Hand-over after the visit to a field-robotics service company. They run demonstration and training days on planetary exploration, and they build and mend their own equipment.

They need a solar-powered six-wheeled rover with a folding arm. We make one a year. It is a middle-priced product: sound work, but no money for tooling.

**Driving**
- At least 0.25 m/s on firm ground, up slopes of 20 degrees, and turning on the spot.
- All six wheels stay down when any one wheel stands on an 80 mm stone.
- It notices obstacles half a metre ahead.

**Arm**
- Picks samples off the ground in front: 0.25 kg at full reach, up to 50 mm across.
- Reach at least 400 mm from the shoulder.

**Supply**
- 12 V, about 75 W drawn, one hour's running without sun.
- One push from behind must cut every motor.

**Size and mass**
- Packed for the van: 700 mm wide, 1,050 mm long, 750 mm high.
- Two people lift it, so 28 kg at most.

**They supply these units, to be carried as they are**
- Solar module, 30 W, 594 x 502 x 50 mm, 3.9 kg.
- Pan-tilt video camera, 142 x 164 x 109 mm, 1.2 kg.
- Compact still camera, 109 x 71 x 75 mm, 0.4 kg. Both cameras have 1/4-20 tripod sockets.
- Hand-held satellite receiver and a 2.4 GHz whip aerial.

Visitors lean on things: allow 100 N down on the module's rear edge. It works outdoors on dry days, in dust. Their technicians want catalogue bearings and screws, and access with hand tools.

The maker is a general prototype shop with machining, sheet metal, welding, printing and electronics benches. Outside firms do casting, moulding, gear cutting, heat treatment and coating.

## Design

**What the ground and the visitors ask**

I start with a working mass of 22 kg. Adding up the pieces later gives about 25 kg, so I size everything at 25 kg, or 245 N. On 20 degrees the slope pulls with 245 × sin 20° = 84 N. At a wheel radius of 77.5 mm that is 6.5 N m in all.

The hand on the module is the harder load. The module is 502 mm long, and the cameras need a clear view forward. So it starts behind the camera pedestal, and its rear edge ends up 470 mm behind the suspension's main pivots. 100 N there tips the body with 47 N m.

**Six wheels down without springs**

Springs would be the usual answer. To stay down beside an 80 mm stone, each spring must give up its share of 41 N over 80 mm, which is 0.5 N/mm. Six such springs would let the module's rear edge sink about 170 mm under the hand. I take rockers and bogies instead: rigid links that share the load by geometry.

The two rockers must turn against each other to hold the body level. A cross bar on the deck would do it, but the module lies 4.5 mm above the deck. Three steel mitre gears inside the body do the same job. Each half shaft takes 23.5 N m, so each mesh carries 23.5 / 0.0168 = 1.4 kN. The idler sees both, and its nearer bearing takes 2.8 × 59/84 = 2.0 kN. A 6001 bears 2.4 kN standing still. The idler therefore has a bearing on each side of its gear, and a 6 mm plate under the shelf ties the four inner blocks together. The half shafts are 12 mm 42CrMo4. The mesh force bends them at the inner bearing with 1.4 kN × 25 mm = 35 N m, or about 210 MPa.

Rockers are 40 x 1.5 mm square tube and bogies 35 x 2 mm, both 6061, mitred and welded. The bogie folds 22 degrees under. A middle wheel on an 80 mm stone asks 20.5 of them; a stop at 15 would end it at about 58 mm. At 22 the front axle is still 20 mm ahead of the pivot, so on the level the weight rights it.

**Turning on the spot**

The four corner wheels steer through 60 degrees each way. A turn about the rover's middle asks atan(325/267) = 51 degrees in front and 45 behind. The middle wheels must then slide sideways. Driven and steered ones would add about 0.9 kg each and more current. I use bought omni wheels of 80 mm, undriven, and pay for it on high stones.

Each corner wheel has a 12 V gearmotor whose gearbox reaches into the rim, rated 2.5 N m at 40 rpm. Shared evenly, the slope asks 6.5 / 4 = 1.6 N m. A 6902 bearing sits within 0.5 mm of the wheel's mid-plane, so the weight goes into the gearbox's case and not its shaft. A side force still tilts the wheel against that shaft, which is to be tested.

Turning a standing rear wheel (55 N, 70 mm wide) asks about 0.8 × 55 × 0.0175 = 0.8 N m; the steering servo is rated 1.2. A side force of 100 N at the ground would put some 26 N m on the servo's output, so a 10 mm spindle in two 6000 bearings takes it. The spindle is 7075, because a shock of twice that stresses it to about 417 MPa.

**An arm that folds across the front**

The wheels and their axle nuts leave 35 mm a side within the width limit, and the top is taken. The arm therefore hangs on a boom from the front wall and folds along it. The forearm lies 70 mm ahead of the upper arm, so the elbow can close beside it. Links of 274 and 214 mm give 488 mm of reach.

The payload at the pads asks 0.25 × 9.81 × 0.472 = 1.2 N m of the shoulder. Allowing the upper arm's 0.68 kg at 200 mm and the forearm's 0.43 kg at 350 mm, the total is 4.0 N m. A quarter-scale servo gives 2.4 and lets go when the stop button cuts its supply. A self-locking worm motor of 2.5 N m through gears of 17 and 49 teeth gives 7 N m and stays put. I estimate about 1,030 MPa on the tooth flanks at rated torque, still to be tested. That is why both gears are C45: an outside firm hardens their teeth by induction.

A second worm motor of this kind swings the shoulder from inside the boom. On a 20 degree side slope it needs 4.0 × sin 20° = 1.4 N m of its 2.5. Two 6805 bearings side by side carry the tilt, 4.0 / 0.007 = 570 N each.

At the elbow a planetary motor of 1 N m drives 2:1 bevel gears, for 1.9 N m. The load is 0.5 N m of payload and at most 0.4 of forearm. The pinion runs in two bearings of its own, so the gearhead takes no side load. The 35 x 2 mm arm tube is sized by the bevel gears at its end; its root stress is under 3 MPa.

The jaws open to 61 mm. At 1 N m the servo's 62 mm link presses each finger with about 8 N, against a sample weighing 2.5 N.

Three infrared sensors reach 80 cm and, seen from the front, sweep from 53 degrees left of straight ahead to 37 degrees right with the arm stowed. The top one looks level from 300 mm up. The next looks down at 22 degrees and meets the ground 272 / tan 22° = 673 mm ahead; at 36 degrees it would first see a low stone about 0.36 m ahead. The lowest one looks at the ground close in front. Their curved carrier is printed in PA12.

**Made once a year**

No die or mould pays at one a year. The body is 5052 sheet, 1.2 mm with a 2 mm front wall, riveted inside 20 x 1.5 mm edge angles. The top angles are screwed, so the deck comes off. The arm's back plate would flex the front wall, so a flanged brace behind it runs from floor to deck and carries the clinch nuts. Brackets and plates are laser cut, shafts turned, housings turned or milled. Motors, servos, bevel gears, bearings and all electronics but the power board are bought.

**Supply, looms and stopping**

Drives take about 5 A on the level and the electronics 2.2 A. A 12.8 V, 10 Ah battery lasts 10 / 7.2 = 1.4 hours. The 30 W module only tops it up. The stop button hangs under the module's rear edge, where a person walking behind can hit it. It drops a relay with two contacts. One cuts the wheel and arm motors and all servos. The other cuts the video camera, whose own pan and tilt motors would otherwise stay live, so its picture goes dark. The computer stays up. A watchdog drops the same relay.

The wheel looms run inside the rocker tubes and hang in loops at each corner. The arm's loom runs in a 16 mm conduit.

**Assembly and service**

Floor and end walls come first, then the differential with the side walls, the finished arm, the deck, the rockers with bogies and wheels, the still camera, the module and the battery. Fuses and plugs are reached through a cover in the rear wall. The battery drops out through the floor.

**Check against the brief**

- Packed size: met, 630 x 924 x 669 mm of 700 x 1,050 x 750, with wheels straight, arm folded and camera level.
- Mass: about 25 kg by tally, within the 28 kg limit, but the wheel brakes must fit in the 3 kg left; to be weighed.
- Speed: met at rated motor speed, 40 rpm × 0.487 m = 0.32 m/s. Capped for the wattage it has nothing to spare over 0.25 m/s, so that is to be checked under load.
- Slope: torque met on an even share, 1.6 of 2.5 N m. But the pull at the ground, 260 mm below the bogie pivots, unloads the front wheels; whether the rear motors can make up for it is to be worked out. Grip to be tested, since about a fifth of the weight rests on undriven wheels.
- Turning on the spot: met, 51 of 60 degrees.
- 80 mm stone: met for wheels that stand on it. The corner wheels can stand about 100 mm up; whether they climb it unaided is to be tested. The middle ones can stand about 86 mm up. On 80 mm the front axle still leads the pivot by 33 mm, so the weight keeps both wheels of the bogie down. A wheel of 40 mm radius will not climb that high by itself; if the buyer needs it to, it must be larger. With a middle wheel up there, braking by more than 33 / 281 = 12% of the front wheel's load folds the bogie onto its stop and lifts the middle wheel. A braking limit or a lower pivot is to be worked out, then tested.
- Obstacles: met by geometry with the rover standing; missed at 0.25 m/s for low stones before the far front wheel. The top sensor sees those taller than about 300 mm. For low stones the middle one meets the ground 673 mm out, which at the sweep's right end, before the far front wheel, is still 673 × cos 37° = 537 mm ahead. Along the beam that is 272 / sin 22° = 726 of its 800 mm. But the scanner turns at 200 degrees a second, so it looks there only every 2 × 90 / 200 = 0.9 s. The rover goes 225 mm in that time and may first see the stone 537 − 225 = 312 mm ahead. How to watch that side more often is to be worked out. Whether it tells a low stone from the ground at that range is to be tested.
- Arm: met for reach (488 mm), payload (4.0 of 7 N m at the shoulder) and jaw opening (61 mm). Straight, it touches the ground at 36 degrees below level, and the lift goes down to 77.
- Customer's units: met if the buyer confirms the threads drawn, six M5 in the module's frame, one M3 in the receiver's back and the aerial's M6 x 0.75 stud. The module bolts to two rails, both cameras sit on their tripod sockets, the receiver has a bought mount and the aerial stands on the deck.
- One hour: met, 1.4 hours on the level without the wheel brakes; a full hour leaves them 10 − 7.2 = 2.8 A.
- 75 W: missed in steady driving, 7.2 × 12.8 = 92 W. Capping the speed at 0.25 m/s gives about (5 × 0.25 / 0.32 + 2.2) × 12.8 = 78 W, if the drives' current falls with speed. Whether that and the brakes' current will do is a question for the buyer.
- Hand load: met for the idler's bearing, 2.0 of 2.4 kN, with little to spare; the mitre gears' catalogue torque has yet to be checked against 23.5 N m.
- Stop: met for cutting every motor, the video camera's pan and tilt included; missed for standing still on a slope. There are no holding brakes. On 20 degrees I expect it to creep at about 0.1 m/s against the braking resistor, toward anyone below. Each wheel motor needs a spring-applied brake that the drive supply holds open; its torque and room are to be worked out.
- Dry days: met. Dust: to be tested, since the rear cover is vented and the shoulder drum is open below; neither has a filter or boot yet.
- Upkeep: met; bearings and screws are catalogue sizes, and battery, rear cover and deck come off with hand tools.
- Cost: not costed; parts and hours must be added up before release.

Other weak spots: the shoulder has no slip clutch, so the arm must be stowed for driving. It must swing out before the elbow opens, or the gripper meets the right front corner. Both need an interlock in the computer, which the model doesn't show. The left front loom passes about 6 mm under the scanner's sweep and needs a clip to keep it clear.

The model that follows has no wheel brakes yet, and it looks too seldom before the far front wheel. I can't release it until both are put right, the open sums are done and the buyer has answered on the wattage, the threads and the middle wheels.

design.py (build123d, millimetres) builds the pieces and their assembly, and ends with product, the parts list, where each made piece names the folder of its shop programs. Part 1 of 5:

FILE: design.py
"""Solar-powered six-wheeled rover with a folding arm. x to the right, y to the rear, z up; y = 0 is the rocker pivot."""

import math
from collections import defaultdict
from contextlib import contextmanager

from build123d import *


TUBE_PLAY, PRESS = 0.3, 0.04  # of a spigot in drawn tube, and of a bush in a reamed hole

# ---- Body ----
BODY_W, BODY_H = 354, 240
BODY_L = 450
BODY_FRONT, BODY_TOP = -178, 490
BODY_Y, BODY_Z = BODY_FRONT + BODY_L / 2, BODY_TOP - BODY_H / 2
ANGLE, ANGLE_T, EDGE_LINE = 20, 1.5, 11
SKIN, FRONT_T, SHEET, RIVET_HOLE = 1.2, 2, 1.5, 3.2
HALF_W, HALF_L, HALF_H = BODY_W / 2 - ANGLE_T, BODY_L / 2 - ANGLE_T, BODY_H / 2 - ANGLE_T
WALL_X, FRONT_Y, REAR_Y = HALF_W - SKIN, BODY_Y - HALF_L, BODY_Y + HALF_L
FLOOR_Z, DECK_Z = BODY_Z - HALF_H + SKIN, BODY_Z + HALF_H
CROSS_HOLES, LONG_HOLES, UPRIGHT_HOLES = ((-140, 140), (0,)), ((-192, -92, 0, 92, 192), (-192, 0, 192)), ((0,), (-75, 75))
SMALL_GROMMET_D, GROMMET_D, LOOM_D, BEAM_GROMMET_D, GLAND_HOLE = 8, 12, 16, 20, 16.5
ENTRY, ENTRY_SIZE, ENTRY_HOLES, ENTRY_SCREWS = (-30, 446), (48, 46), ((-3, 11), (-3, -5)), ((-3, -17), (17, 8))
SIDE_GLANDS, ARM_GLAND, DECK_GLAND, REAR_GLAND = ((-17, 380), (17, 380)), (-118, 281), (0, 115), (80, 440)
SERVICE_OPENING, SERVICE_Z, SERVICE_LAP, VENT, VENTS, VENT_PITCH = (250, 96, 8), 343, 14, (50, 4), 12, 14  # fuses and plugs are reached through the rear wall
BRACE_X, BRACE_W, BRACE_DEPTH, BRACE_TABS, BRACE_WINDOW, BRACE_WINDOW_Z = -102, 116, 25, (34, 18), (64, 138, 8), 335
STIFFENER_L, STIFFENER_RIVET = 316, 148

# ---- Solar module, cameras, receiver, aerial ----
PANEL, PANEL_FRONT, PANEL_BOLT_X = (594, 502, 50), -32, 285
PANEL_Y = PANEL_FRONT + PANEL[1] / 2
CELL, CELL_PITCH, CELLS, CELL_SHIFT = (55.5, 114), (58.5, 117), (9, 4), 7
FRAME_FLANGE = 24
RAIL_T, RAIL_W, RAIL_H, RAIL_BEND, RAIL_YS = 3, 16, 18, 4, (BODY_Y, BODY_Y + LONG_HOLES[0][-1])
PANEL_Z, PANEL_REAR = BODY_TOP + RAIL_T, PANEL_FRONT + PANEL[1]
PEDESTAL, PEDESTAL_T, PEDESTAL_H, PEDESTAL_Y, PEDESTAL_TIE = 125, 1.5, 69, -95, 56
CAMERA_PLATE_T, PAN_Y, TILT_H = 3, -105, 80
CAMERA_Z = DECK_Z + PEDESTAL_H + CAMERA_PLATE_T
CAMERA_LEAD_Y, RECEIVER_LEAD = -70, (-60, 20)
TRIPOD_D, TRIPOD_PITCH = 6.35, 1.27  # 1/4-20 UNC tripod thread
RECEIVER, RECEIVER_SCREWS = (116, -90), ((-24, -22), (24, -22))
RECEIVER_SOCKET = (0, 10)  # the threaded insert in its back
AERIAL = (-111, -133)
STILL, STILL_SIZE, STILL_SOCKET, STILL_LEAD = (-120, -211, 428), (109, 38, 71), 38, 28

# ---- Differential ----
PIVOT_Z, SHAFT_D, KEY, KEY_FLOOR, KEYWAY = 458, 12, 4, 3.5, 7.8
MITRE_M, MITRE_Z, MITRE_BACK = 2, 20, 38
BLOCK, BLOCK_AXIS, BLOCK_SCREW, BLOCK_BORE, BLOCK_BEARING = (36, 10, 42), 24, 13, 23, "6001"
OUTER_BLOCK_X = 170
SHELF_T, SHELF_W, SHELF_FLANGE, SHELF_SCREWS = 2, 112, 28, (-40, 0, 40)
SHELF_WINDOW, SHELF_WINDOW_X = (92, 80, 10), 106
DOUBLER, DOUBLER_T, DOUBLER_CORNER = 100, 6, 29
SHELF_Z = PIVOT_Z - BLOCK_AXIS
SHELF_SCREW_Z = SHELF_Z - 15
SHAFT_START, GEAR_KEY, HUB_KEY = 15, (26, 16), 25

# ---- Rockers and bogies ----
ROCKER, ROCKER_T, ROCKER_X, ROCKER_SLOPE, ROCKER_SWING = 40, 1.5, 210, 30, 20
TONGUE, TONGUE_FROM, TONGUE_TO = ROCKER - 2 * ROCKER_T - TUBE_PLAY, 20, 70
HUB_WINDOW, HUB_WINDOW_AT = (51, 25, 7), (41, -2)
STRAP_L, STRAP_SCREWS = 76, ((36, 0), (63, -12), (63, 12))
BOGIE, BOGIE_T, BOGIE_Y, BOGIE_Z = 35, 2, -230, 260
BOGIE_RANGE = (-30, 22)  # a middle wheel on an 80 mm stone asks 20.5; folded 22 degrees, the front axle is still 20 ahead of the pivot, so that the weight rights the bogie
BEAM_UNDER, BEAM_TOP = BOGIE_Z - BOGIE / 2, BOGIE_Z + BOGIE / 2
LEG_END, LOOM_IN, LOOM_OUT = 238, 85, 270
FRONT_X, FRONT_AXLE, REAR_X, REAR_AXLE = 267, -325, 276, 280
NOSE, BOGIE_KNEE, STRUT_SLOPE, MIDDLE_Y, MIDDLE_X = 55, -205, 45, -75, 275
OMNI_R, OMNI_W, ROLLER_R, ROLLER_L = 40, 54, 13, 40
FORK_T, FORK_TOP, FORK_GAP, FORK_W = 2.5, 87, 56, 44
REAR_ARM, REAR_ARM_END, SEAT_TAIL = (50, 25, 2), 302, 28
SLEEVE_D, BUSH_D, BUSH_FLANGE = 14, 18, 1.5
BUFFER_D, BUFFER_L, BUFFER_REACH, BUFFER_WASHER = 15, 35, 110, (5.3, 30, 1.5)
STOP_PIN_D, STOP_PIN_L, STOP_PIN_HOLE, STOP_ALONG, STOP_PLAY, QUADRANT_T, QUADRANT_RIM = 15.8, 60, 16, 24, 1.6, 4, 8  # behind the leg

# ---- Steered corners ----
HOUSING_D, HOUSING_H, HOUSING_SCREW, SPINDLE_D, SPINDLE_FLANGE, FLANGE_SCREW = 44, 40, 11.5, 10, 6, 13.5
HOUSING_GROOVE, HOUSING_GROOVE_Z = (HOUSING_D - 0.8, 0.8), 6
SERVO, SERVO_SHIFT, SERVO_HOLES, SERVO_DROP, SERVO_EAR = (29, 59, 60), -13, (18, 68), 11.5, 3  # quarter-scale servo
RIVET_NUT, STEER_SPLINE = (5, 7, 0.8), (15, 7.6, 6.8)  # M3 rivet nut: hole, length, flange; the servo's 15-tooth spline
SERVO_WINDOW, HOUSING_HOLE = (SERVO[1] + 0.6, SERVO[0] + 0.6, 3.2), HOUSING_D + 0.5
COUPLER_H, COUPLER_SCREW, COUPLER_HOLE = 23, 7, 21
BRACKET_T, BRACKET_TOP = 10, BEAM_UNDER - HOUSING_H - 1 - SPINDLE_FLANGE
LEG_IN, LEG_OUT, LEG_FOOT, LEG_SLOT, MOTOR_SCREWS = -77, -51, 76, (-64, 127, 36, 14), (84, 102)
BRACKET_HOLES, BRACKET_HOLE_D, CLIP_H, CLIP_WAY = ((-23, 184), (-48, 172)), 7.5, 16, (-0.5, 0, -0.87)
WHEEL_R, WHEEL_W, RIM_D, RIM_T, RIBS, RIB_H = 77.5, 70, 150, 1.5, 132, 1.2
DISC_T, RING_BORE, TIES, HUB_SCREW_R = 3, 112, 8, 14
DISC_FACE, RING_FACE = WHEEL_W / 2 - DISC_T, SHEET - WHEEL_W / 2
TIE_R = RIM_D / 2 - RIM_T - 1.6
GEARBOX_FACE, CAN_OFFSET, CARRIER_SCREW_R, HUB_SET = -21, (-28, 16), 23, 16

# ---- Shoulder ----
DRUM_X, DRUM_Y, DRUM_D, DRUM_T, DRUM_TOP, DRUM_BOTTOM = -118, -311, 110, 2, 353, 234
PLATE_W, PLATE_T, PLATE_TOP, PLATE_SCREW = 104, 3, 370, 44
BOOM, BOOM_T, BOOM_END, BOOM_SCREWS = 40, 2, -337, ((-10, -202), (10, -202), (-10, -226), (10, -226))
BOOM_WINDOW, BOOM_WINDOW_AT, NUT_BLOCK, NUT_BLOCK_Y = (92, 34, 3.2), (29, 0), (30, 36, 8), -214
BACK_T, BACK_XS, BACK_ZS = 4, (-156, -66, -44), (292, 378, 442)
BACK_BOLTS = ((-147, 308), (-53, 308), (-147, 360), (-53, 360), (-147, 432), (-77, 432))  # the top pair is behind the still camera
CRADLE_T, CRADLE_SCREWS = 3, (-198, -220)
WORM_HOLES, WORM_SHAFT, WORM_SHOULDER = ((-12, -10), (12, -10), (-12, 16), (12, 16)), 23, 4.2
CAP_Z, CAP_T, CAP_SCREWS = 339, 7, (-83, 37, 157)
SWING_SEAT, SWING_BEARINGS, SWING_BORE, D_BORE = 349, 14, 33, (6.04, 2.52)
SWING_HUB_D, SWING_KEYWAY, SWING_SETS = 14, 8.8, (5, 13)
SWING_RANGE, SWING_PIN, SWING_PIN_R, SWING_PIN_ANGLE = (-18, 102), (5, 20), 38, 20
POT_BODY, POT_EAR, POT_EAR_T = (19, 9), 13.5, 2  # flange potentiometer of the swing and the elbow
LIFT_Z, LIFT_POSE, SLOT_W, SLOT_TOP, SLOT_R = 290, 2.5, 38, 340, 7
CHEEK_Y, CHEEK_T, CHEEK_SCREW, LIFT_TEETH, PINION_TEETH, GEAR_SCREW_R = 19, 6, 18, 49, 17, 11
LIFT_CENTRES = (LIFT_TEETH + PINION_TEETH) / 2
DRUM_LOOM, DRUM_PLUG = (135, 305), (-96, 327)
COVER_ANGLE, COVER_SPAN, COVER_ZS, COVER_SCREWS = 180, 50, (240, 334), (248, 326)

# ---- Arm ----
ARM_D, ARM_T, UPPER_ARM, TUBE_FROM, TUBE_TO, KNUCKLE_FLAT = 35, 2, 274, 32, 250, 9
TUBE_SCREWS = (42, 245)
CONDUIT_D, CONDUIT_T, CONDUIT_FROM, CONDUIT_TO = 16, 1.5, 40, 289
CONDUIT_RISE = (ARM_D + CONDUIT_D) / 2
ELBOW_M, ELBOW_TEETH, ELBOW_BACK, ELBOW_RANGE = 0.8, (15, 30), 12.4, (0, 160)
PINION_BACK, PINION_BEARINGS, PINION_SET, ELBOW_MOTOR_FACE, ELBOW_MOTOR_SIZE = 18.5, (20, 33), 41.5, -50, (39, 32, 10)
PINION_PIN, WHEEL_PIN, SLEEVE_PIN = (1.5, 10), (2.5, 12), (3, 24)  # ISO 8752 spring pins
PINION_PIN_AT, WHEEL_PIN_AT, SLEEVE_PIN_AT = 15.5, 9.9, 13.5
ELBOW_PIN, ELBOW_STOP, ELBOW_STOP_T = (3, 14), (38, 30), 6  # behind the tube
FORE_OFFSET, FORE_POSE, WRIST_D, WRIST_FROM, WRIST_TO = 70, 19, 40, -30, 31
WRIST_SCREW, HUB_FACE = 17, 37
ROLL_FACE, ROLL_REAR, ROLL_SET_ANGLE, ROLL_GROOVE, ROLL_GROOVE_FROM = 10, 14.3, 150, (11, 4.15), 21
ROLL_FLOAT = 0.3  # end room behind the wrist's floating rear bearing
ROLL_RANGE, ROLL_PIN, ROLL_PIN_R, GRIP_LEAD = (-90, 90), (3, 12), 16, (-5, -22)
TILE, TILE_AT, SOCKET, SOCKET_AT = (38, 26, 2), (-11, -73), (18, 18, 1.5, 14), (-5, -46)

# ---- Gripper: x along the forearm from the elbow axis, z up ----
PALM_T, PALM_TOP, PALM_SCREWS = 3, 3, ((-8, 12), (8, 12))
GEAR_PIVOT, IDLE_PIVOT, LINK_L, LINK_W, LINK_T, LINK_Z, LINK_POSE = (80, 12), (108, 6), 62, 8, 3, 9, 20
LINK_M, LINK_TEETH, LINK_PLAY = 2, 12, 0.15
FINGER_T, FINGER_TOP, FINGER_H, PAD, TIP = 3, 8, 17, (32, 11, 3), 214
GRIP_GAP, GRIP_RANGE = 24, (-11.3, 20)
FINGER_TOE = 0.5  # degrees; the play of the pivots splays the fingers as far, so that the pads bear flat under load
GRIP_SERVO, GRIP_SERVO_HOLES, GRIP_SPLINE = (20, 40, 36), (10, 48), (25, 5.9, 5.4)  # standard servo, 25-tooth spline
GRIP_HORN, GRIP_HORN_HUB, GRIP_HORN_SCREWS = (20, 2), 9, ((-7, 0), (7, 0))  # its round horn

# ---- Range scanner on the drum ----
SCAN_AROUND, SCAN_OUT, SCAN_Z, SCAN_POSE, SCAN_T, SCAN_SCREWS = 12, 73, 305, -62, 2, (270, 288)
SCAN_SERVO, SCAN_SERVO_HOLES = (12, 30, 30), (0, 36)  # mini servo
HORN = (5.7, 4, 5.5)  # its hub, the width and the reach of its horn
CARRIER_W, CARRIER_T, CARRIER_OUT, CARRIER_R, CARRIER_RISE, CARRIER_DROP, CARRIER_SWEEP = 46, 3, 36, 48, 20, 8, 82
SENSOR_ANGLES, SENSOR_SCREW = (0, 22, 58), 18.5

# ---- Electrics ----
BATTERY, BATTERY_Y, BATTERY_SCREW = (151, 65, 94), -20, 46
FUSE_HOLDER, FUSE_STUD_Y, FUSE_SHIFT = (30, 12, 18), 23, 23
BATTERY_Z, BATTERY_OPENING, HATCH_SCREWS, FOAM = FLOOR_Z - SKIN, (162, 114, 3), (120, 130), (30, 14, 3)  # it drops out through the floor on its tray
TRAY, TRAY_Y, TRAY_MOUNTS, MOUNT_H, STANDOFF_H = (300, 190), 155, (270, 164), 12, 8
TRAY_Z = FLOOR_Z + MOUNT_H
BOARD_T, BOARD_Z = 1.6, TRAY_Z + STANDOFF_H
BOARDS = {"Power board": ((-57, 204), (142, 88), (132, 78)), "Computer": ((70, 195), (96, 90), (86, 80)), "Servo board": ((85, 100), (76, 58), (66, 48))}
MODULE, MODULE_SCREW = (56, 40, 18), 33
TRAY_MODULES = {"Servo regulator": (-85, 137), "Radio bridge": (-85, 81), "Video digitiser": (0, 100)}
DRIVER_YS, DRIVER_Z = (105, 195), 345
# Sockets of the power board, about its middle. Each rail has a family of plugs of its own, which fits no socket of another.
SOCKETS = {
    "left wheels": (-58, 28), "shoulder": (-42, 28), "servos": (-26, 28), "forearm": (-10, 28), "right wheels": (6, 28), "charger": (50, 28), "battery": (60, 8),
    "switches": (48, -29), "computer": (-52, -27), "radio": (-40, -27), "video": (-29, -27), "watchdog": (-14, -39), "battery sense": (25, -39), "logic regulator": (-38, -38),
}
CHARGER, CHARGE_JACK, LOGIC_REGULATOR = (0, 440), (-90, 440), (133, 440)
# Stop button and master switch hang under the module's rear edge, where the mushroom stands out in plain view.
SWITCH_BRACKET, SWITCH_T, SWITCH_Y, SWITCH_SCREWS = (110, 22, 48), 2, PANEL_REAR - 1, ((-46, PANEL_REAR - 13), (46, PANEL_REAR - 13))
STOP_BUTTON, MASTER_SWITCH = (18, PANEL_Z - 26), (-25, PANEL_Z - 26)

PITCH = {1.6: 0.35, 2: 0.4, 2.5: 0.45, 3: 0.5, 4: 0.7, 5: 0.8, 6: 1}
CLEAR = {2: 2.4, 3: 3.4, 4: 4.5, 5: 5.5, 6: 6.6, 8: 8.5, 10: 10.5}
CLINCH = {3: (4.2, 6.3, 1.5), 4: (5.4, 7.9, 2), 5: (6.4, 8.7, 2)}
BEARINGS = {
    "6000": (10, 26, 8, 15.1), "6001": (12, 28, 8, 17.1), "6800": (10, 19, 5, 12.9), "6803": (17, 26, 5, 19.9), "6805": (25, 37, 7, 28.8), "6902": (15, 28, 7, 19.2),
}
SEAT_PRESS, DOWEL_PRESS = 0.01, 0.02  # bearing seats are N7, their shafts k5; a dowel's hole is reamed under size
SEAT_SLIP = 0.02  # a bearing that is pressed on its shaft first slides into an H7 seat
X, Y, Z = Vector(1, 0, 0), Vector(0, 1, 0), Vector(0, 0, 1)
SIDES = (-1, 1)
LOW, HIGH = (Align.CENTER, Align.CENTER, Align.MIN), (Align.CENTER, Align.CENTER, Align.MAX)
CUT = Mode.SUBTRACT


# ======== Modelling helpers ========
def sin(a):
    return math.sin(math.radians(a))


def cos(a):
    return math.cos(math.radians(a))


def tan(a):
    return math.tan(math.radians(a))


def on(x, y, z, way=Z, along=None):
    """A place whose z points along way and whose x points along along."""
    return Location(Plane((x, y, z), x_dir=along, z_dir=way))


def grid(w, h, at=(0, 0)):
    return sorted({(at[0] + i * w / 2, at[1] + j * h / 2) for i in SIDES for j in SIDES})


def ring(r, count, start=0):
    return [(r * cos(start + 360 * k / count), r * sin(start + 360 * k / count)) for k in range(count)]


def radial(r, angle, z):
    return on(r * cos(angle), r * sin(angle), z, (cos(angle), sin(angle), 0), Z)


def drill(places, d, depth):
    with Locations(*places):
        Cylinder(d / 2, depth, align=HIGH, mode=CUT)


def tap_blind(places, d, depth):
    drill(places, d, depth)
    drill(places, round(d - PITCH[d], 1), depth + 3 * PITCH[d])


def countersink(places, d, depth):
    drill(places, CLEAR[d], depth)
    with Locations(*places), Locations((0, 0, -0.62 * d)):
        Cone(d / 2, 1.25 * d, 0.75 * d, align=LOW, mode=CUT)  # 90 degrees, 2.24 d wide at the face


def holes(points, d):
    with Locations(*points):
        Circle(d / 2, mode=CUT)


def block(xs, ys, zs, mode=Mode.ADD):
    with Locations((sum(xs) / 2, sum(ys) / 2, sum(zs) / 2)):
        Box(abs(xs[1] - xs[0]), abs(ys[1] - ys[0]), abs(zs[1] - zs[0]), mode=mode)


def boss(places, d, height):
    with Locations(*places):
        Cylinder(d / 2, height, align=LOW)


def lathe_outline(start, outside, inside=(), edge=0.3):
    """Half section (r, z) of a turned piece. outside, inside: (diameter, length) from z = start upward. Outer corners get a lead-in chamfer."""
    def run(steps):
        z, points = start, []
        for d, length in steps:
            points += [(d / 2, z), (d / 2, z + length)]
            z += length
        return points

    out, bore = run(outside), run(inside or [(0, sum(length for _, length in outside))])
    sharp = [q for q in bore[1:-1] if q[0] < 7]
    for k in range(2, len(out) - 2, 2):
        if out[k][0] < min(out[k - 1][0], out[k + 2][0]):  # a groove keeps the edge of its lower wall
            sharp += [q for q in (out[k - 1], out[k + 2]) if q[0] <= min(out[k - 1][0], out[k + 2][0])]
    corners, points = out + bore[::-1], []
    for a, b, c in zip(corners[-1:] + corners, corners, corners[1:] + corners[:1]):
        u, v = Vector(b) - Vector(a), Vector(c) - Vector(b)
        if edge and b[0] > 0 and b not in sharp and u.cross(v).Z > 0 and min(u.length, v.length) > 3 * edge:
            points += [tuple(Vector(b) - u.normalized() * edge)[:2], tuple(Vector(b) + v.normalized() * edge)[:2]]
        else:
            points.append(b)
    return points


def half_section(*turned):
    with BuildSketch(Plane.XZ) as s:
        Polygon(*lathe_outline(*turned), align=None)
    return s.sketch


def folded(plane, points, t, r):
    """Section of a sheet, t thick, whose middle runs through points; r is the inside radius of its bends."""
    p = [Vector(q) for q in points]
    ways = [(b - a).normalized() for a, b in zip(p, p[1:])]
    normals = [Z.cross(w) for w in ways]
    mitres = [normals[0], *((m + n) / (1 + m.dot(n)) for m, n in zip(normals, normals[1:])), normals[-1]]
    right, left = ([q + m * (side * t / 2) for q, m in zip(p, mitres)] for side in SIDES)
    with BuildSketch(plane) as s:
        Polygon(*right, *left[::-1], align=None)
        for k, (a, b) in enumerate(zip(ways, ways[1:]), 1):
            inner, outer = (left, right) if a.cross(b).Z > 0 else (right, left)
            fillet(s.vertices().sort_by_distance(inner[k])[0], r)
            fillet(s.vertices().sort_by_distance(outer[k])[0], r + t)
    return s.sketch


def pan(length, width, t, ends, sides):
    """A sheet under z = 0 with a flange bent down from each edge: ends deep at both ends of x, and sides deep toward -y and +y."""
    x, y, relief = (length - t) / 2, (width - t) / 2, 2 * t + 1
    extrude(folded(Plane.XZ, [(-x, -ends), (-x, -t / 2), (x, -t / 2), (x, -ends)], t, t), width / 2 - relief, both=True)
    extrude(folded(Plane.YZ, [(-y, -sides[0]), (-y, -t / 2), (y, -t / 2), (y, -sides[1])], t, t), length / 2 - relief, both=True)


def arc_slot(r, start, end, width):
    with BuildLine(mode=Mode.PRIVATE) as track:
        CenterArc((0, 0), r, start, end - start)
    with BuildSketch(mode=Mode.PRIVATE) as s:
        SlotArc(track.edge(), width)
    return s.sketch


def stop_slot(r, start, end, pin, play):
    """Sizes of an arc slot whose ends stop a pin at the angles start and end."""
    short = 2 * math.degrees(math.asin(play / 2 / r))
    return r, start + short, end - short, pin + 2 * play


def box_section(w, h, wall):
    with BuildSketch(Plane.YZ) as s:
        Rectangle(w, h)
        Rectangle(w - 2 * wall, h - 2 * wall, mode=CUT)
    return s.sketch


def sawn(section, start, end, first=(0, 0), last=(0, 0)):
    """A length of stock along x; first and last are the mitre and bevel of its two cuts."""
    extrude(section.moved(Pos(start - 60, 0, 0)), end - start + 120, dir=X)
    split(bisect_by=Plane((start, 0, 0), z_dir=(1, -tan(first[0]), -tan(first[1]))), keep=Keep.TOP)
    split(bisect_by=Plane((end, 0, 0), z_dir=(1, -tan(last[0]), -tan(last[1]))), keep=Keep.BOTTOM)


def flank(m, teeth, backlash, tip):
    """Radius and half angle (degrees) of an involute tooth of 20 degrees, at five heights from root to tip."""
    r = m * teeth / 2
    base, root = r * cos(20), r - 1.25 * m
    involute = lambda a: math.tan(a) - a
    half = lambda q: math.degrees((math.pi * m / 2 - backlash) / (2 * r) + involute(math.radians(20)) - involute(math.acos(min(base / q, 1))))
    low = max(base, root + 0.2 * m)
    return [(q, half(q)) for q in (root, low, (2 * low + r + tip * m) / 3, (low + 2 * (r + tip * m)) / 3, r + tip * m)]


def spur(m, teeth, backlash, tip=1.0, phase=0):
    side = flank(m, teeth, backlash, tip)
    with BuildSketch() as s:
        with BuildLine():
            for k in range(teeth):
                a = phase + 360 * k / teeth
                up, down = ([(q * cos(a + way * h), q * sin(a + way * h)) for q, h in side] for way in SIDES)
                after = a + 360 / teeth - side[0][1]
                Line(up[0], up[1])
                ThreePointArc(up[1], up[2], up[4])
                Line(up[4], down[4])
                ThreePointArc(down[4], down[2], down[1])
                Polyline(down[1], down[0], (side[0][0] * cos(after), side[0][0] * sin(after)))
        make_face()
    return s.sketch


def bevel_teeth(m, teeth, mate, width, backlash):
    """Toothed cone of a straight bevel gear: apex at the origin, back toward +z, a tooth on +x. Gives the z of its back."""
    cone, reach = math.degrees(math.atan2(teeth, mate)), m * math.hypot(teeth, mate) / 2
    virtual, toe = teeth / cos(cone), 1 - width / reach
    side = [(tan(cone + math.degrees(math.atan((q - m * virtual / 2) / reach))), h / cos(cone)) for q, h in flank(m, virtual, backlash, 0.95)]
    star = [(q, 360 * k / teeth + way * h) for k in range(teeth) for way in SIDES for q, h in side[::-way]]
    heel = lambda rise: (reach * sin(cone) + rise * cos(cone), reach * cos(cone) - rise * sin(cone))
    top, back = heel(1.3 * m), heel(-1.8 * m)
    for z in (toe * top[1] - 0.5, back[1] + 0.5):
        with_z = Wire.make_polygon([(z * q * cos(a), z * q * sin(a), z) for q, a in star])
        sections = [Face(with_z)] if z < back[1] else [*sections, Face(with_z)]
    loft(sections, ruled=True)
    blank = [(0, toe * back[1]), (toe * back[0], toe * back[1]), (toe * top[0], toe * top[1]), top, back, (0, back[1])]
    revolve(Face(Wire.make_polygon([(r, 0, z) for r, z in blank])), Axis.Z, mode=Mode.INTERSECT)
    return back[1]


def seat(size):
    """Diameter and depth of a bearing's seat."""
    return BEARINGS[size][1] - SEAT_PRESS, BEARINGS[size][2]


def sliding_seat(size, end_room=0):
    """Diameter and depth of a seat that the outer ring slides into."""
    return BEARINGS[size][1] + SEAT_SLIP, BEARINGS[size][2] + end_room


def journal(size):
    """Diameter and length of the shaft inside a bearing."""
    return BEARINGS[size][0] + SEAT_PRESS, BEARINGS[size][2]


def horn(play=0):
    hub, width, reach = HORN
    with BuildSketch() as s:
        Circle((hub + play) / 2)
        with Locations((0, -reach / 2)):
            SlotCenterToCenter(reach, width + play, rotation=90)
    return s.sketch


def spline(size, play=0):
    teeth, tip, root = size
    return [q for pair in zip(ring((tip + play) / 2, teeth), ring((root + play) / 2, teeth, 180 / teeth)) for q in pair]


def spline_face(size, play=0):
    with BuildSketch() as s:
        Polygon(*spline(size, play), align=None)
    return s.sketch


def d_section(d, flat):
    with BuildSketch() as s:
        Circle(d / 2)
        with Locations((flat + d / 2, 0)):
            Rectangle(d, d, mode=CUT)
    return s.sketch


# ======== Body ========
def angle_section():
    with BuildSketch(Plane.YZ) as s:
        Polygon((0, 0), (ANGLE, 0), (ANGLE, ANGLE_T), (ANGLE_T, ANGLE_T), (ANGLE_T, ANGLE), (0, ANGLE), align=None)
    return s.sketch


def edge_angle(length, pattern):
    with BuildPart() as p:
        sawn(angle_section(), -length / 2, length / 2, (45, 45), (-45, -45))
        drill([on(x, EDGE_LINE, 0, -Z) for x in pattern[0]] + [on(x, 0, EDGE_LINE, -Y) for x in pattern[1]], RIVET_HOLE, ANGLE_T)
    return p.part


def make_cross_angle():
    return edge_angle(BODY_W, CROSS_HOLES)


def make_long_angle():
    return edge_angle(BODY_L, LONG_HOLES)


def make_upright_angle():
    return edge_angle(BODY_H, UPRIGHT_HOLES)


EDGE_X, EDGE_Y, EDGE_Z = BODY_W / 2 - EDGE_LINE, BODY_L / 2 - EDGE_LINE, BODY_H / 2 - EDGE_LINE
END_HOLES = [(x, BODY_Z + s * EDGE_Z) for s in SIDES for x in CROSS_HOLES[1]] + [(s * EDGE_X, BODY_Z + z) for s in SIDES for z in UPRIGHT_HOLES[0]]
SIDE_HOLES = [(BODY_Y + y, BODY_Z + s * EDGE_Z) for s in SIDES for y in LONG_HOLES[1]] + [(BODY_Y + s * EDGE_Y, BODY_Z + z) for s in SIDES for z in UPRIGHT_HOLES[1]]
FLAT_HOLES = [(x, BODY_Y + s * EDGE_Y) for s in SIDES for x in CROSS_HOLES[0]] + [(s * EDGE_X, BODY_Y + y) for s in SIDES for y in LONG_HOLES[0]]
STOP_SLOPE, STOP_OFFSET = ROCKER_SLOPE + ROCKER_SWING, (ROCKER + BUFFER_D) / 2
ROCKER_STOPS = [(s * (BUFFER_REACH * cos(STOP_SLOPE) - STOP_OFFSET * sin(STOP_SLOPE)), PIVOT_Z - BUFFER_REACH * sin(STOP_SLOPE) - STOP_OFFSET * cos(STOP_SLOPE)) for s in SIDES]
BOOM_Z = PLATE_TOP + BOOM / 2


def moved(points, u, v):
    return [(a + u, b + v) for a, b in points]


def module_screws(at):
    return grid(2 * MODULE_SCREW, 0, at)


def along_top(points):
    return [(u, z) for u, z in points if z == BODY_Z + EDGE_Z]


def edge_holes(points, middle):
    """A wall is riveted to its angles; the top one is screwed into clinch nuts, so that the deck comes off."""
    holes(moved(points, -middle, -BODY_Z), RIVET_HOLE)
    holes(moved(along_top(points), -middle, -BODY_Z), CLINCH[3][0])


def make_front_wall():
    with BuildPart() as p:
        with BuildSketch():
            Rectangle(2 * WALL_X - 0.4, 2 * (HALF_H - SKIN))
            edge_holes(END_HOLES, 0)
            holes(moved(BACK_BOLTS, 0, -BODY_Z), CLEAR[5])
            holes([(DRUM_X, BOOM_Z - BODY_Z)], LOOM_D)
            holes(moved([ARM_GLAND], 0, -BODY_Z), GLAND_HOLE)
            holes(moved(ENTRY_SCREWS, ENTRY[0], ENTRY[1] - BODY_Z), CLEAR[3])
            with Locations((ENTRY[0] + ENTRY_HOLES[0][0], ENTRY[1] + 5 - BODY_Z)):
                RectangleRounded(18, 34, 4, mode=CUT)  # window behind the entry plate
        extrude(amount=FRONT_T)
    return p.part


BRACE_RIVETS = grid(BRACE_W - 40, 0, (BRACE_X, FRONT_Y + FRONT_T + BRACE_TABS[0] - 8))
BRACE_SCREW = (CROSS_HOLES[0][0], BODY_Y - EDGE_Y)


def make_wall_brace():  # behind the front wall, it takes the arm's moment to the floor and the deck
    half, wall = HALF_H - SKIN, FRONT_Y + FRONT_T
    with BuildPart() as p:
        pan(BRACE_W, 2 * half, SHEET, BRACE_DEPTH, BRACE_TABS)
        with BuildSketch(), Locations((0, BRACE_WINDOW_Z - BODY_Z)):
            RectangleRounded(*BRACE_WINDOW)
        extrude(amount=-SHEET, mode=CUT)
        drill([on(x, z, 0) for x, z in moved(BACK_BOLTS, -BRACE_X, -BODY_Z)], CLINCH[5][0], SHEET)
        drill([on(x - BRACE_X, -half, wall - y, -Y) for x, y in BRACE_RIVETS], RIVET_HOLE, SHEET)
        drill([on(BRACE_SCREW[0] - BRACE_X, half, wall - BRACE_SCREW[1], Y)], CLINCH[3][0], SHEET)
        drill([on(BRACE_SCREW[0] - BRACE_X, -half, wall - BRACE_SCREW[1], -Y)], 6.5, SHEET)  # clears the edge angle's rivet
    return p.part


SERVICE_COVER = (SERVICE_OPENING[0] + 2 * SERVICE_LAP, SERVICE_OPENING[1] + 2 * SERVICE_LAP, SERVICE_LAP / 2)
SERVICE_SCREWS = sorted({q for w in (0, SERVICE_OPENING[0] + SERVICE_LAP) for q in grid(w, SERVICE_OPENING[1] + SERVICE_LAP)})


def make_rear_wall():
    with BuildPart() as p:
        with BuildSketch():
            Rectangle(2 * WALL_X - 0.4, 2 * (HALF_H - SKIN))
            edge_holes(END_HOLES, 0)
            holes(moved(module_screws(CHARGER) + module_screws(LOGIC_REGULATOR), 0, -BODY_Z), 3)
            holes(moved([CHARGE_JACK], 0, -BODY_Z), 8.2)
            holes(moved([REAR_GLAND], 0, -BODY_Z), GLAND_HOLE)
            holes(moved(SERVICE_SCREWS, 0, SERVICE_Z - BODY_Z), CLINCH[3][0])
            with Locations((0, SERVICE_Z - BODY_Z)):
                RectangleRounded(*SERVICE_OPENING, mode=CUT)
        extrude(amount=SKIN)
    return p.part


def make_service_cover():
    with BuildPart() as p:
        with BuildSketch():
            RectangleRounded(*SERVICE_COVER)
            holes(SERVICE_SCREWS, CLEAR[3])
            with GridLocations(VENT_PITCH, 0, VENTS, 1):
                SlotOverall(*VENT, rotation=90, mode=CUT)
        extrude(amount=SKIN)
    return p.part


def make_side_wall():
    centred = lambda points: moved(points, -BODY_Y, -BODY_Z)
    with BuildPart() as p:
        with BuildSketch():
            Rectangle(2 * HALF_L - 0.4, 2 * (HALF_H - SKIN))
            edge_holes(SIDE_HOLES, BODY_Y)
            holes(centred([q for y in DRIVER_YS for q in module_screws((y, DRIVER_Z))]), 3)
            holes(centred([(0, PIVOT_Z)]), 18)
            holes(centred([(y, SHELF_SCREW_Z) for y in SHELF_SCREWS]), CLEAR[4])
            holes(centred(ROCKER_STOPS), CLEAR[5])
            holes(centred(SIDE_GLANDS), GLAND_HOLE)
        extrude(amount=SKIN)
    return p.part


BATTERY_SCREWS = grid(16, 2 * BATTERY_SCREW, (0, BATTERY_Y))
HATCH_HOLES = grid(*HATCH_SCREWS, (0, BATTERY_Y))
STIFFENER_Y = PEDESTAL_Y + PEDESTAL_TIE
MOUNTS = grid(*TRAY_MOUNTS, (0, TRAY_Y))
PEDESTAL_TIES = grid(2 * PEDESTAL_TIE, 2 * PEDESTAL_TIE, (0, PEDESTAL_Y))


def make_floor():
    with BuildPart() as p:
        with BuildSketch():
            Rectangle(2 * HALF_W - 0.4, 2 * HALF_L - 0.4)
            holes(moved(FLAT_HOLES + BRACE_RIVETS, 0, -BODY_Y), RIVET_HOLE)
            holes(moved(HATCH_HOLES, 0, -BODY_Y), CLINCH[4][0])
            holes(moved(MOUNTS, 0, -BODY_Y), CLEAR[4])
            with Locations((0, BATTERY_Y - BODY_Y)):
                RectangleRounded(*BATTERY_OPENING, mode=CUT)
        extrude(amount=SKIN)
    return p.part


DECK_NUTS = [q for q in FLAT_HOLES if q != BRACE_SCREW] + moved(RECEIVER_SCREWS, *RECEIVER)


def make_deck():
    with BuildPart() as p:
        with BuildSketch():
            Rectangle(2 * HALF_W - 0.4, 2 * HALF_L - 0.4)
            holes(moved(DECK_NUTS, 0, -BODY_Y), CLINCH[3][0])
            holes(moved(PEDESTAL_TIES, 0, -BODY_Y), CLEAR[4])
            holes(moved([AERIAL], 0, -BODY_Y), CLEAR[6])
            holes(grid(2 * STIFFENER_RIVET, 0, (0, STIFFENER_Y - BODY_Y)), RIVET_HOLE)
            holes(moved([BRACE_SCREW, *moved([RECEIVER_SOCKET], *RECEIVER)], 0, -BODY_Y), CLEAR[3])
            holes(moved([DECK_GLAND], 0, -BODY_Y), GLAND_HOLE)
            holes([(0, PEDESTAL_Y - BODY_Y)], 90)
        extrude(amount=SKIN)
    return p.part


def make_deck_stiffener():  # under the pedestal's rear posts
    with BuildPart() as p:
        sawn(angle_section(), -STIFFENER_L / 2, STIFFENER_L / 2)
        for x, d in ((PEDESTAL_TIE, CLEAR[4]), (STIFFENER_RIVET, RIVET_HOLE)):
            drill([on(s * x, EDGE_LINE, 0, -Z) for s in SIDES], d, ANGLE_T)
    return p.part


def make_entry_plate():
    with BuildPart() as p:
        with BuildSketch():
            RectangleRounded(*ENTRY_SIZE, 1.5)
            holes(ENTRY_HOLES[:1], GROMMET_D)
            holes(ENTRY_HOLES[1:], 9)
            holes(ENTRY_SCREWS, 3)
        extrude(amount=SHEET)
    return p.part


def make_panel_rail():  # its flange runs right up to the module's frame
    t, half = RAIL_T, RAIL_W / 2
    y = half + 1 + RAIL_BEND + t / 2
    with BuildPart() as p:
        extrude(folded(Plane.YZ, [(-half, t / 2), (y, t / 2), (y, RAIL_H)], t, RAIL_BEND), PANEL[0] / 2 - 3, both=True)
        for s in SIDES:
            block((s * (PANEL[0] / 2 - FRAME_FLANGE - 1.5), s * PANEL[0]), (half, y + t), (0, RAIL_H), CUT)
        drill([on(s * EDGE_X, 0, t) for s in SIDES], CLEAR[3], t)
        drill([on(s * PANEL_BOLT_X, 0, t) for s in SIDES], CLEAR[5], t)
    return p.part


def make_switch_bracket():
    (w, depth, drop), t = SWITCH_BRACKET, SWITCH_T
    with BuildPart() as p:
        extrude(folded(Plane.YZ, [(-depth, -t / 2), (-t / 2, -t / 2), (-t / 2, -drop)], t, t), w / 2, both=True)
        fillet(p.edges().filter_by(Axis.Y).group_by(Axis.Z)[0], 8)
        drill([on(x, y - SWITCH_Y, 0) for x, y in SWITCH_SCREWS], CLEAR[5], t)
        with BuildSketch(Plane.XZ):
            with Locations(*moved([STOP_BUTTON], 0, -PANEL_Z)):
                Circle(22.4 / 2)  # 22 mm pilot device
            with Locations(*moved([MASTER_SWITCH], 0, -PANEL_Z)):
                Rectangle(19.2, 12.9)
        extrude(amount=t, mode=CUT)
    return p.part


def make_pedestal_half():  # the two halves meet in seams at the sides
    half = (PEDESTAL - PEDESTAL_T) / 2
    with BuildPart() as p:
        extrude(folded(Plane.XY, [(-half, 0), (-half, half), (half, half), (half, 0)], PEDESTAL_T, PEDESTAL_T), PEDESTAL_H, dir=Z)
        drill([on(PEDESTAL / 2, RECEIVER_LEAD[0] - PEDESTAL_Y, RECEIVER_LEAD[1], X)], SMALL_GROMMET_D, PEDESTAL_T)
    return p.part


def camera_plan(half, front, rear):
    """Footprint of the pan-tilt camera about its pan axis: a bowed front and round corners."""
    with BuildSketch() as s:
        with BuildLine():
            ThreePointArc((-half, 29 - front), (0, -front), (half, 29 - front))
            Polyline((half, 29 - front), (half, rear), (-half, rear), (-half, 29 - front))
        make_face()
        fillet(s.vertices().group_by(Axis.Y)[0], half / 2)
        fillet(s.vertices().group_by(Axis.Y)[-1], 8)
    return s.sketch


def make_camera_plate():
    with BuildPart() as p:
        with BuildSketch():
            add(camera_plan(68, 76, 80))
            with Locations((0, PEDESTAL_Y - PAN_Y)):
                RectangleRounded(PEDESTAL + 1, PEDESTAL + 1, 4)
            holes([(0, 0)], CLEAR[6])
            holes([(0, CAMERA_LEAD_Y - PAN_Y)], 20)
            holes([(-38, 0), (38, 0), (0, -34)], 32)
        extrude(amount=CAMERA_PLATE_T)
        countersink([on(x, y - PAN_Y, CAMERA_PLATE_T) for x, y in PEDESTAL_TIES], 4, CAMERA_PLATE_T)
    return p.part


PEDESTAL_POST = (0, [(8, PEDESTAL_H)])


def make_pedestal_post():
    with BuildPart() as p:
        revolve(half_section(*PEDESTAL_POST), Axis.Z)
        tap_blind([on(0, 0, 0, -Z), on(0, 0, PEDESTAL_H)], 4, 10)
    return p.part


def make_battery_tray():
    x = BATTERY[0] / 2 + SHEET / 2 + 2
    with BuildPart() as p:
        extrude(folded(Plane.XZ, [(-x, 18), (-x, SHEET / 2), (x, SHEET / 2), (x, 18)], SHEET, SHEET), HATCH_SCREWS[1] / 2 + 8, both=True)
        for i, j in grid(2, 2):
            block((i * (x - 4), i * (x + 4)), (j * (BATTERY_OPENING[1] / 2 - 4), j * HATCH_SCREWS[1]), (0, 20), CUT)
        drill([on(u, v - BATTERY_Y, SHEET) for u, v in BATTERY_SCREWS + HATCH_HOLES], CLEAR[4], SHEET)
    return p.part


def make_battery_clamp():
    y, top, foot = BATTERY[1] / 2 + SHEET / 2 + 0.5, BATTERY[2] + FOAM[2] - 1 + SHEET / 2, BATTERY_SCREW + 9
    with BuildPart() as p:
        extrude(folded(Plane.YZ, [(y - 20, top), (y, top), (y, SHEET / 2), (foot, SHEET / 2)], SHEET, SHEET), 16, both=True)
        drill([on(u, v - BATTERY_Y, SHEET) for u, v in BATTERY_SCREWS if v > BATTERY_Y], CLINCH[4][0], SHEET)
        drill([on(0, FUSE_STUD_Y, top + SHEET / 2)], 3, SHEET)
    return p.part


def board_posts(name):
    """A post at each corner; the long power board has two more."""
    at, _, (w, d) = BOARDS[name]
    return grid(w, d, at) + grid(0, d, at) * (name == "Power board")


def make_electronics_tray():
    with BuildPart() as p:
        with BuildSketch():
            RectangleRounded(*TRAY, 6)
            holes(moved(MOUNTS, 0, -TRAY_Y), CLEAR[4])
            for name, (at, _, pattern) in BOARDS.items():
                holes(moved(board_posts(name), 0, -TRAY_Y), 4.2)
                with Locations((at[0], at[1] - TRAY_Y)):
                    RectangleRounded(pattern[0] - 16, pattern[1] - 16, 6, mode=CUT)
            holes(moved([q for at in TRAY_MODULES.values() for q in module_screws(at)], 0, -TRAY_Y), 3)
        extrude(amount=SHEET)
    return p.part


def make_power_board():
    (x, y), size, _ = BOARDS["Power board"]
    with BuildPart() as p:
        with BuildSketch():
            Rectangle(*size)
            holes(moved(board_posts("Power board"), -x, -y), 3.2)
        extrude(amount=BOARD_T)
    return p.part


# ======== Differential ========
BLOCK_PLACES = [on(s * x, 0, PIVOT_Z, X * (s * way), Y * (s * way)) for s in SIDES for x, way in ((MITRE_BACK, -1), (OUTER_BLOCK_X, 1))]
BLOCK_PLACES += [on(0, s * MITRE_BACK, PIVOT_Z, Y * -s, X * s) for s in SIDES]
BLOCK_FEET = [[(place * Pos(s * BLOCK_SCREW, -BLOCK_AXIS, -BLOCK[1] / 2)).position for s in SIDES] for place in BLOCK_PLACES]
INNER_FEET, OUTER_FEET = ([(q.X, q.Y) for feet in BLOCK_FEET for q in feet if (abs(q.X) < DOUBLER / 2) == inner] for inner in (True, False))


def make_differential_shelf():
    with BuildPart() as p:
        pan(2 * WALL_X, SHELF_W, SHELF_T, SHELF_FLANGE, (SHELF_FLANGE, SHELF_FLANGE))
        with BuildSketch(), GridLocations(2 * SHELF_WINDOW_X, 0, 2, 1):
            RectangleRounded(*SHELF_WINDOW)
        extrude(amount=-SHELF_T, mode=CUT)
        drill([on(x, y, 0) for x, y in INNER_FEET + OUTER_FEET], CLEAR[4], SHELF_T)
        drill([on(s * WALL_X, y, SHELF_SCREW_Z - SHELF_Z, X * s) for s in SIDES for y in SHELF_SCREWS], CLINCH[4][0], SHELF_T)
    return p.part


def make_shelf_doubler():  # under the four inner blocks, it closes the tooth forces among them
    with BuildPart() as p:
        with BuildSketch() as s:
            Rectangle(DOUBLER, DOUBLER)
            chamfer(s.vertices(), DOUBLER_CORNER)
            fillet(s.vertices(), 6)
            holes(INNER_FEET, CLEAR[4])
        extrude(amount=-DOUBLER_T)
    return p.part


def make_bearing_block():
    w, t, h = BLOCK
    with BuildPart() as p:
        block((-w / 2, w / 2), (-BLOCK_AXIS, h - BLOCK_AXIS), (-t, 0))
        drill([Pos()], *seat(BLOCK_BEARING))
        drill([Pos()], BLOCK_BORE, t)
        chamfer(p.edges().filter_by(GeomType.CIRCLE).group_by(Axis.Z)[-1], 0.3)
        tap_blind([on(s * BLOCK_SCREW, -BLOCK_AXIS, -t / 2, -Y) for s in SIDES], 4, 10)
    return p.part


HUB_FACE_X = ROCKER_X + TONGUE / 2
SHAFT_SLIP, SHAFT_SEAT = SHAFT_D - 0.02, journal(BLOCK_BEARING)
HALF_SHAFT = (SHAFT_START, [(SHAFT_SLIP, MITRE_BACK - SHAFT_START), SHAFT_SEAT, (14, OUTER_BLOCK_X - MITRE_BACK - 2 * SHAFT_SEAT[1]), SHAFT_SEAT, (SHAFT_SLIP, HUB_FACE_X - 0.5 - OUTER_BLOCK_X), (8, 2.5), (10, 14)])
SHAFT_THREAD = (10, 1.5, 15)  # M10, running into the relief
KEY_SEATS = (GEAR_KEY, (ROCKER_X, HUB_KEY))


def make_half_shaft():
    with BuildPart() as p:
        revolve(half_section(*HALF_SHAFT), Axis.Z)
        with BuildSketch(Plane.YZ.offset(KEY_FLOOR)):
            for at, length in KEY_SEATS:
                with Locations((0, at)):
                    SlotOverall(length, KEY, rotation=90)  # DIN 6885 keyseat
        extrude(amount=3, mode=CUT)
    return p.part


IDLER_END = MITRE_BACK + SHAFT_SEAT[1]
IDLER_SHAFT = (-IDLER_END, [SHAFT_SEAT, (14, MITRE_BACK + SHAFT_START), (SHAFT_SEAT[0], IDLER_END - SHAFT_START)])  # k5 under the gear too, whose H7 bore taps on


def make_idler_shaft():  # it crosses between the half shafts, and has a bearing on each side of its gear
    with BuildPart() as p:
        revolve(half_section(*IDLER_SHAFT), Axis.Z)
    return p.part


SPACER_L = ROCKER_X - TONGUE / 2 - OUTER_BLOCK_X
ROCKER_SPACER = (0, [(15.5, 8), (32, SPACER_L - 8)], [(12.2, SPACER_L)])


def make_rocker_spacer():
    with BuildPart() as p:
        revolve(half_section(*ROCKER_SPACER), Axis.Z)
    return p.part


# ======== Rockers and bogies ========
def along_beam(s, up, side=1):
    """A point of the rocker's side view: s down a beam from the pivot, up from its middle."""
    return side * (s * cos(ROCKER_SLOPE) + up * sin(ROCKER_SLOPE)), up * cos(ROCKER_SLOPE) - s * sin(ROCKER_SLOPE)


def strap_screws(up):
    return [on(*along_beam(s, up, side), z, (side * sin(ROCKER_SLOPE), cos(ROCKER_SLOPE), 0)) for side in SIDES for s, z in STRAP_SCREWS]

def make_rocker_hub():  # two tongues that the beams slide over
    t = TONGUE / 2
    half = [(0, t), (TONGUE_TO - 1, t), (TONGUE_TO, t - 1), (TONGUE_TO, 1 - t), (TONGUE_TO - 1, -t)]
    crotch = (0, -t / cos(ROCKER_SLOPE))
    with BuildPart() as p:
        with BuildSketch() as s:
            with BuildLine():
                Polyline(*(along_beam(*q) for q in half), crotch, *(along_beam(*q, -1) for q in half[::-1]))
                ThreePointArc(along_beam(0, t, -1), (0, t), along_beam(0, t))
            make_face()
            fillet(s.vertices().sort_by_distance((*crotch, 0))[0], 8)
            for side in SIDES:
                with Locations(along_beam(*HUB_WINDOW_AT, side)):
                    RectangleRounded(*HUB_WINDOW, rotation=-side * ROCKER_SLOPE, mode=CUT)
            Circle(SHAFT_D / 2, mode=CUT)
            with Locations((0, KEYWAY / 2)):
                Rectangle(KEY, KEYWAY, mode=CUT)  # DIN 6885 keyway
        extrude(amount=t, both=True)
        drill(strap_screws(t), 4, 12)
    return p.part


def make_rocker_strap():
    middle = ROCKER / 2 + SHEET / 2
    with BuildPart() as p:
        extrude(folded(Plane.XY, [along_beam(STRAP_L, middle, -1), (0, middle / cos(ROCKER_SLOPE)), along_beam(STRAP_L, middle)], SHEET, ROCKER / 2), ROCKER / 2, both=True)
        drill(strap_screws(ROCKER / 2 + SHEET), CLEAR[4], SHEET)
    return p.part


KNEE = (90 - ROCKER_SLOPE) / 2
FRONT_KNEE_Z, REAR_KNEE_Z = PIVOT_Z + BOGIE_Y * tan(ROCKER_SLOPE), PIVOT_Z - REAR_AXLE * tan(ROCKER_SLOPE)
STRUT_RUN, STRUT_MITRE = MIDDLE_Y - BOGIE_KNEE, STRUT_SLOPE / 2
POST_TOP = BOGIE_Z - STRUT_RUN * tan(STRUT_SLOPE)
STOP_PIN_AT = (BOGIE_KNEE - BOGIE_Y + STOP_ALONG * cos(STRUT_SLOPE), -STOP_ALONG * sin(STRUT_SLOPE))
ROCKER_TUBE, BOGIE_TUBE = (ROCKER, ROCKER, ROCKER_T), (BOGIE, BOGIE, BOGIE_T)
# Each tube: its section, where it starts and ends along x, and the mitre and bevel of both cuts.
TUBES = {
    "front beam": (ROCKER_TUBE, TONGUE_FROM, -BOGIE_Y / cos(ROCKER_SLOPE), (0, 0), (KNEE, 0)),
    "front leg": (ROCKER_TUBE, 0, FRONT_KNEE_Z - LEG_END, (-KNEE, 0), (0, 0)),
    "rear beam": (ROCKER_TUBE, TONGUE_FROM, REAR_AXLE / cos(ROCKER_SLOPE), (0, 0), (KNEE, 0)),
    "rear leg": (ROCKER_TUBE, 0, REAR_KNEE_Z - BEAM_UNDER, (-KNEE, 0), (0, 0)),
    "rear arm": (REAR_ARM, ROCKER_X - ROCKER / 2 - 4 - REAR_X, REAR_ARM_END - REAR_X, (0, 0), (0, 0)),
    "servo seat": (BOGIE_TUBE, BOGIE / 2 - NOSE, SEAT_TAIL, (-45, 0), (0, 0)),
    "bogie beam": (BOGIE_TUBE, -NOSE, BOGIE_KNEE - FRONT_AXLE, (0, 0), (STRUT_MITRE, 0)),
    "bogie strut": (BOGIE_TUBE, 0, STRUT_RUN / cos(STRUT_SLOPE), (-STRUT_MITRE, 0), (45 - STRUT_MITRE, 0)),
    "bogie post": (BOGIE_TUBE, 0, POST_TOP - FORK_TOP, (STRUT_MITRE - 45, 0), (0, 0)),
    "boom": ((BOOM, BOOM, BOOM_T), BOOM_END - DRUM_Y, FRONT_Y - BACK_T - DRUM_Y, (0, 0), (0, 0)),
}


def tube(name):
    section, *cuts = TUBES[name]
    sawn(box_section(*section), *cuts)


def rocker_beam(name, loom_leaves):
    with BuildPart() as p:
        tube(name)
        drill([on(s, ROCKER / 2, z, Y) for s, z in STRAP_SCREWS], CLEAR[4], ROCKER_T)
        drill([on(LOOM_IN, -ROCKER / 2, 0, -Y)], BEAM_GROMMET_D, ROCKER_T)
        if loom_leaves:
            drill([on(LOOM_OUT, 0, ROCKER / 2)], BEAM_GROMMET_D, ROCKER)
    return p.part


def make_front_beam():
    return rocker_beam("front beam", False)


def make_rear_beam():
    return rocker_beam("rear beam", True)


def make_front_leg():
    with BuildPart() as p:
        tube("front leg")
        drill([on(FRONT_KNEE_Z - BOGIE_Z, 0, ROCKER / 2)], SLEEVE_D, ROCKER)
    return p.part


def make_quadrant():  # about the bogie's pivot; the ends of its slot stop the pin in the strut
    r, middle = math.hypot(*STOP_PIN_AT), math.degrees(math.atan2(*STOP_PIN_AT[::-1]))
    _, start, end, slot = stop_slot(r, middle + BOGIE_RANGE[0], middle + BOGIE_RANGE[1], STOP_PIN_D, STOP_PLAY)
    leg, foot = ROCKER / 2, LEG_END - BOGIE_Z
    with BuildPart() as p:
        with BuildSketch():
            add(arc_slot(r, start, end, slot + 2 * QUADRANT_RIM))
            Polygon((leg, foot), STOP_PIN_AT, (r * cos(end) + 8, r * sin(end) + 15), (leg, 30), align=None)
            with Locations((0, foot + ROCKER)):
                Rectangle(ROCKER, 2 * ROCKER, mode=CUT)
            add(arc_slot(r, start, end, slot), mode=CUT)
        extrude(amount=QUADRANT_T / 2, both=True)
    return p.part


def make_rear_leg():
    with BuildPart() as p:
        tube("rear leg")
    return p.part


def make_rear_arm():
    with BuildPart() as p:
        tube("rear arm")
        drill([on(0, 0, REAR_ARM[1] / 2)], HOUSING_HOLE, REAR_ARM[1])
    return p.part


def servo_window():
    with BuildSketch(Plane.XZ.offset(-BOGIE / 2)) as s:
        with Locations((SERVO_SHIFT, 0)):
            RectangleRounded(*SERVO_WINDOW)
    return s.sketch


def steering_holes():
    """In a tube along x, with y up and the steering axis at x = 0."""
    extrude(servo_window(), BOGIE_T, dir=-Y, mode=CUT)
    drill([on(x, BOGIE / 2, z, Y) for x, z in grid(SERVO_HOLES[1], SERVO_HOLES[0], (SERVO_SHIFT, 0))], RIVET_NUT[0], BOGIE_T)
    drill([on(x, -BOGIE / 2, z, -Y) for x, z in grid(2 * HOUSING_SCREW, 2 * HOUSING_SCREW)], CLEAR[3], BOGIE_T)
    drill([on(0, -BOGIE / 2, 0, -Y)], COUPLER_HOLE, BOGIE_T)


def make_servo_seat():
    with BuildPart() as p:
        tube("servo seat")
        steering_holes()
    return p.part


def make_bogie_beam():
    with BuildPart() as p:
        tube("bogie beam")
        steering_holes()
        drill([on(BOGIE_Y - FRONT_AXLE, 0, BOGIE / 2)], BUSH_D, BOGIE)
    return p.part


def make_bogie_strut():
    with BuildPart() as p:
        tube("bogie strut")
        drill([on(STOP_ALONG, 0, BOGIE / 2)], STOP_PIN_HOLE, BOGIE)
    return p.part


def make_bogie_post():
    with BuildPart() as p:
        tube("bogie post")
    return p.part


def make_fork():
    x, top = (FORK_GAP + FORK_T) / 2, FORK_TOP - OMNI_R - FORK_T / 2
    with BuildPart() as p:
        extrude(folded(Plane.XZ, [(-x, -12), (-x, top), (x, top), (x, -12)], FORK_T, FORK_T), FORK_W / 2, both=True)
        with BuildSketch(Plane.YZ):
            Polygon((-11, -12), (11, -12), (FORK_W / 2, 30), (FORK_W / 2, 60), (-FORK_W / 2, 60), (-FORK_W / 2, 30), align=None)
        extrude(amount=FORK_GAP, both=True, mode=Mode.INTERSECT)
        drill([on(FORK_GAP / 2 + FORK_T, 0, 0, X)], CLEAR[8], FORK_GAP + 2 * FORK_T)
    return p.part


BUSH_END = FRONT_X + BOGIE / 2 + BUSH_FLANGE
SLEEVE_L, GAP_L = BUSH_END + 0.3 - (ROCKER_X - ROCKER / 2), FRONT_X - BOGIE / 2 - ROCKER_X - ROCKER / 2 - 0.2
PIVOT_SLEEVE = (-2, [(22, 2), (SLEEVE_D + PRESS, ROCKER), (SLEEVE_D - 0.07, SLEEVE_L - ROCKER)], [(10.2, SLEEVE_L + 2)])
BOGIE_BUSH = (-BOGIE, [(BUSH_D + PRESS, BOGIE), (26, BUSH_FLANGE)], [(SLEEVE_D, BOGIE + BUSH_FLANGE)])
STOP_PIN = (0, [(STOP_PIN_D, STOP_PIN_L)], (), 0.8)
BOGIE_SPACER = (0, [(25, GAP_L)], [(SLEEVE_D + 0.5, GAP_L)])


def turned(sizes):
    with BuildPart() as p:
        revolve(half_section(*sizes), Axis.Z)
    return p.part


def make_pivot_sleeve():
    return turned(PIVOT_SLEEVE)


def make_bogie_bush():
    return turned(BOGIE_BUSH)


def make_stop_pin():
    return turned(STOP_PIN)


def make_bogie_spacer():
    return turned(BOGIE_SPACER)


# ======== Steered corners ========
STEERING_HOUSING = (-HOUSING_H, [(HOUSING_D, HOUSING_GROOVE_Z), HOUSING_GROOVE, (HOUSING_D, HOUSING_H - HOUSING_GROOVE_Z - HOUSING_GROOVE[1])], [(22, 2), (seat("6000")[0], HOUSING_H - 2)])
SPINDLE_TOP = BEAM_UNDER + 11 - BRACKET_TOP
SPINDLE = (-3, [(5.95, 3), (HOUSING_D, SPINDLE_FLANGE), (13.5, 3), (journal("6000")[0], HOUSING_H - 2), (SPINDLE_D - 0.02, BRACKET_TOP + SPINDLE_TOP - BEAM_UNDER)])
SPINDLE_FLAT = (4.2, SPINDLE_TOP - 8)
BEARING_SPACER = (0, [(14, HOUSING_H - 18)], [(10.2, HOUSING_H - 18)])
COUPLER = (0, [(15, 2.5), (20, COUPLER_H - 2.5)], [(SPINDLE_D, 12), (STEER_SPLINE[2] - 0.1, COUPLER_H - 12)])


def make_steering_housing():
    with BuildPart() as p:
        revolve(half_section(*STEERING_HOUSING), Axis.Z)
        tap_blind([on(x, y, 0) for x, y in grid(2 * HOUSING_SCREW, 2 * HOUSING_SCREW)], 3, 9)
    return p.part


def make_spindle():
    with BuildPart() as p:
        revolve(half_section(*SPINDLE), Axis.Z)
        for s in SIDES:
            block((-6, 6), (s * SPINDLE_FLAT[0], s * 6), (SPINDLE_FLAT[1], SPINDLE_TOP), CUT)
        countersink([on(s * FLANGE_SCREW, 0, SPINDLE_FLANGE) for s in SIDES], 5, SPINDLE_FLANGE)
    return p.part


def make_bearing_spacer():
    return turned(BEARING_SPACER)
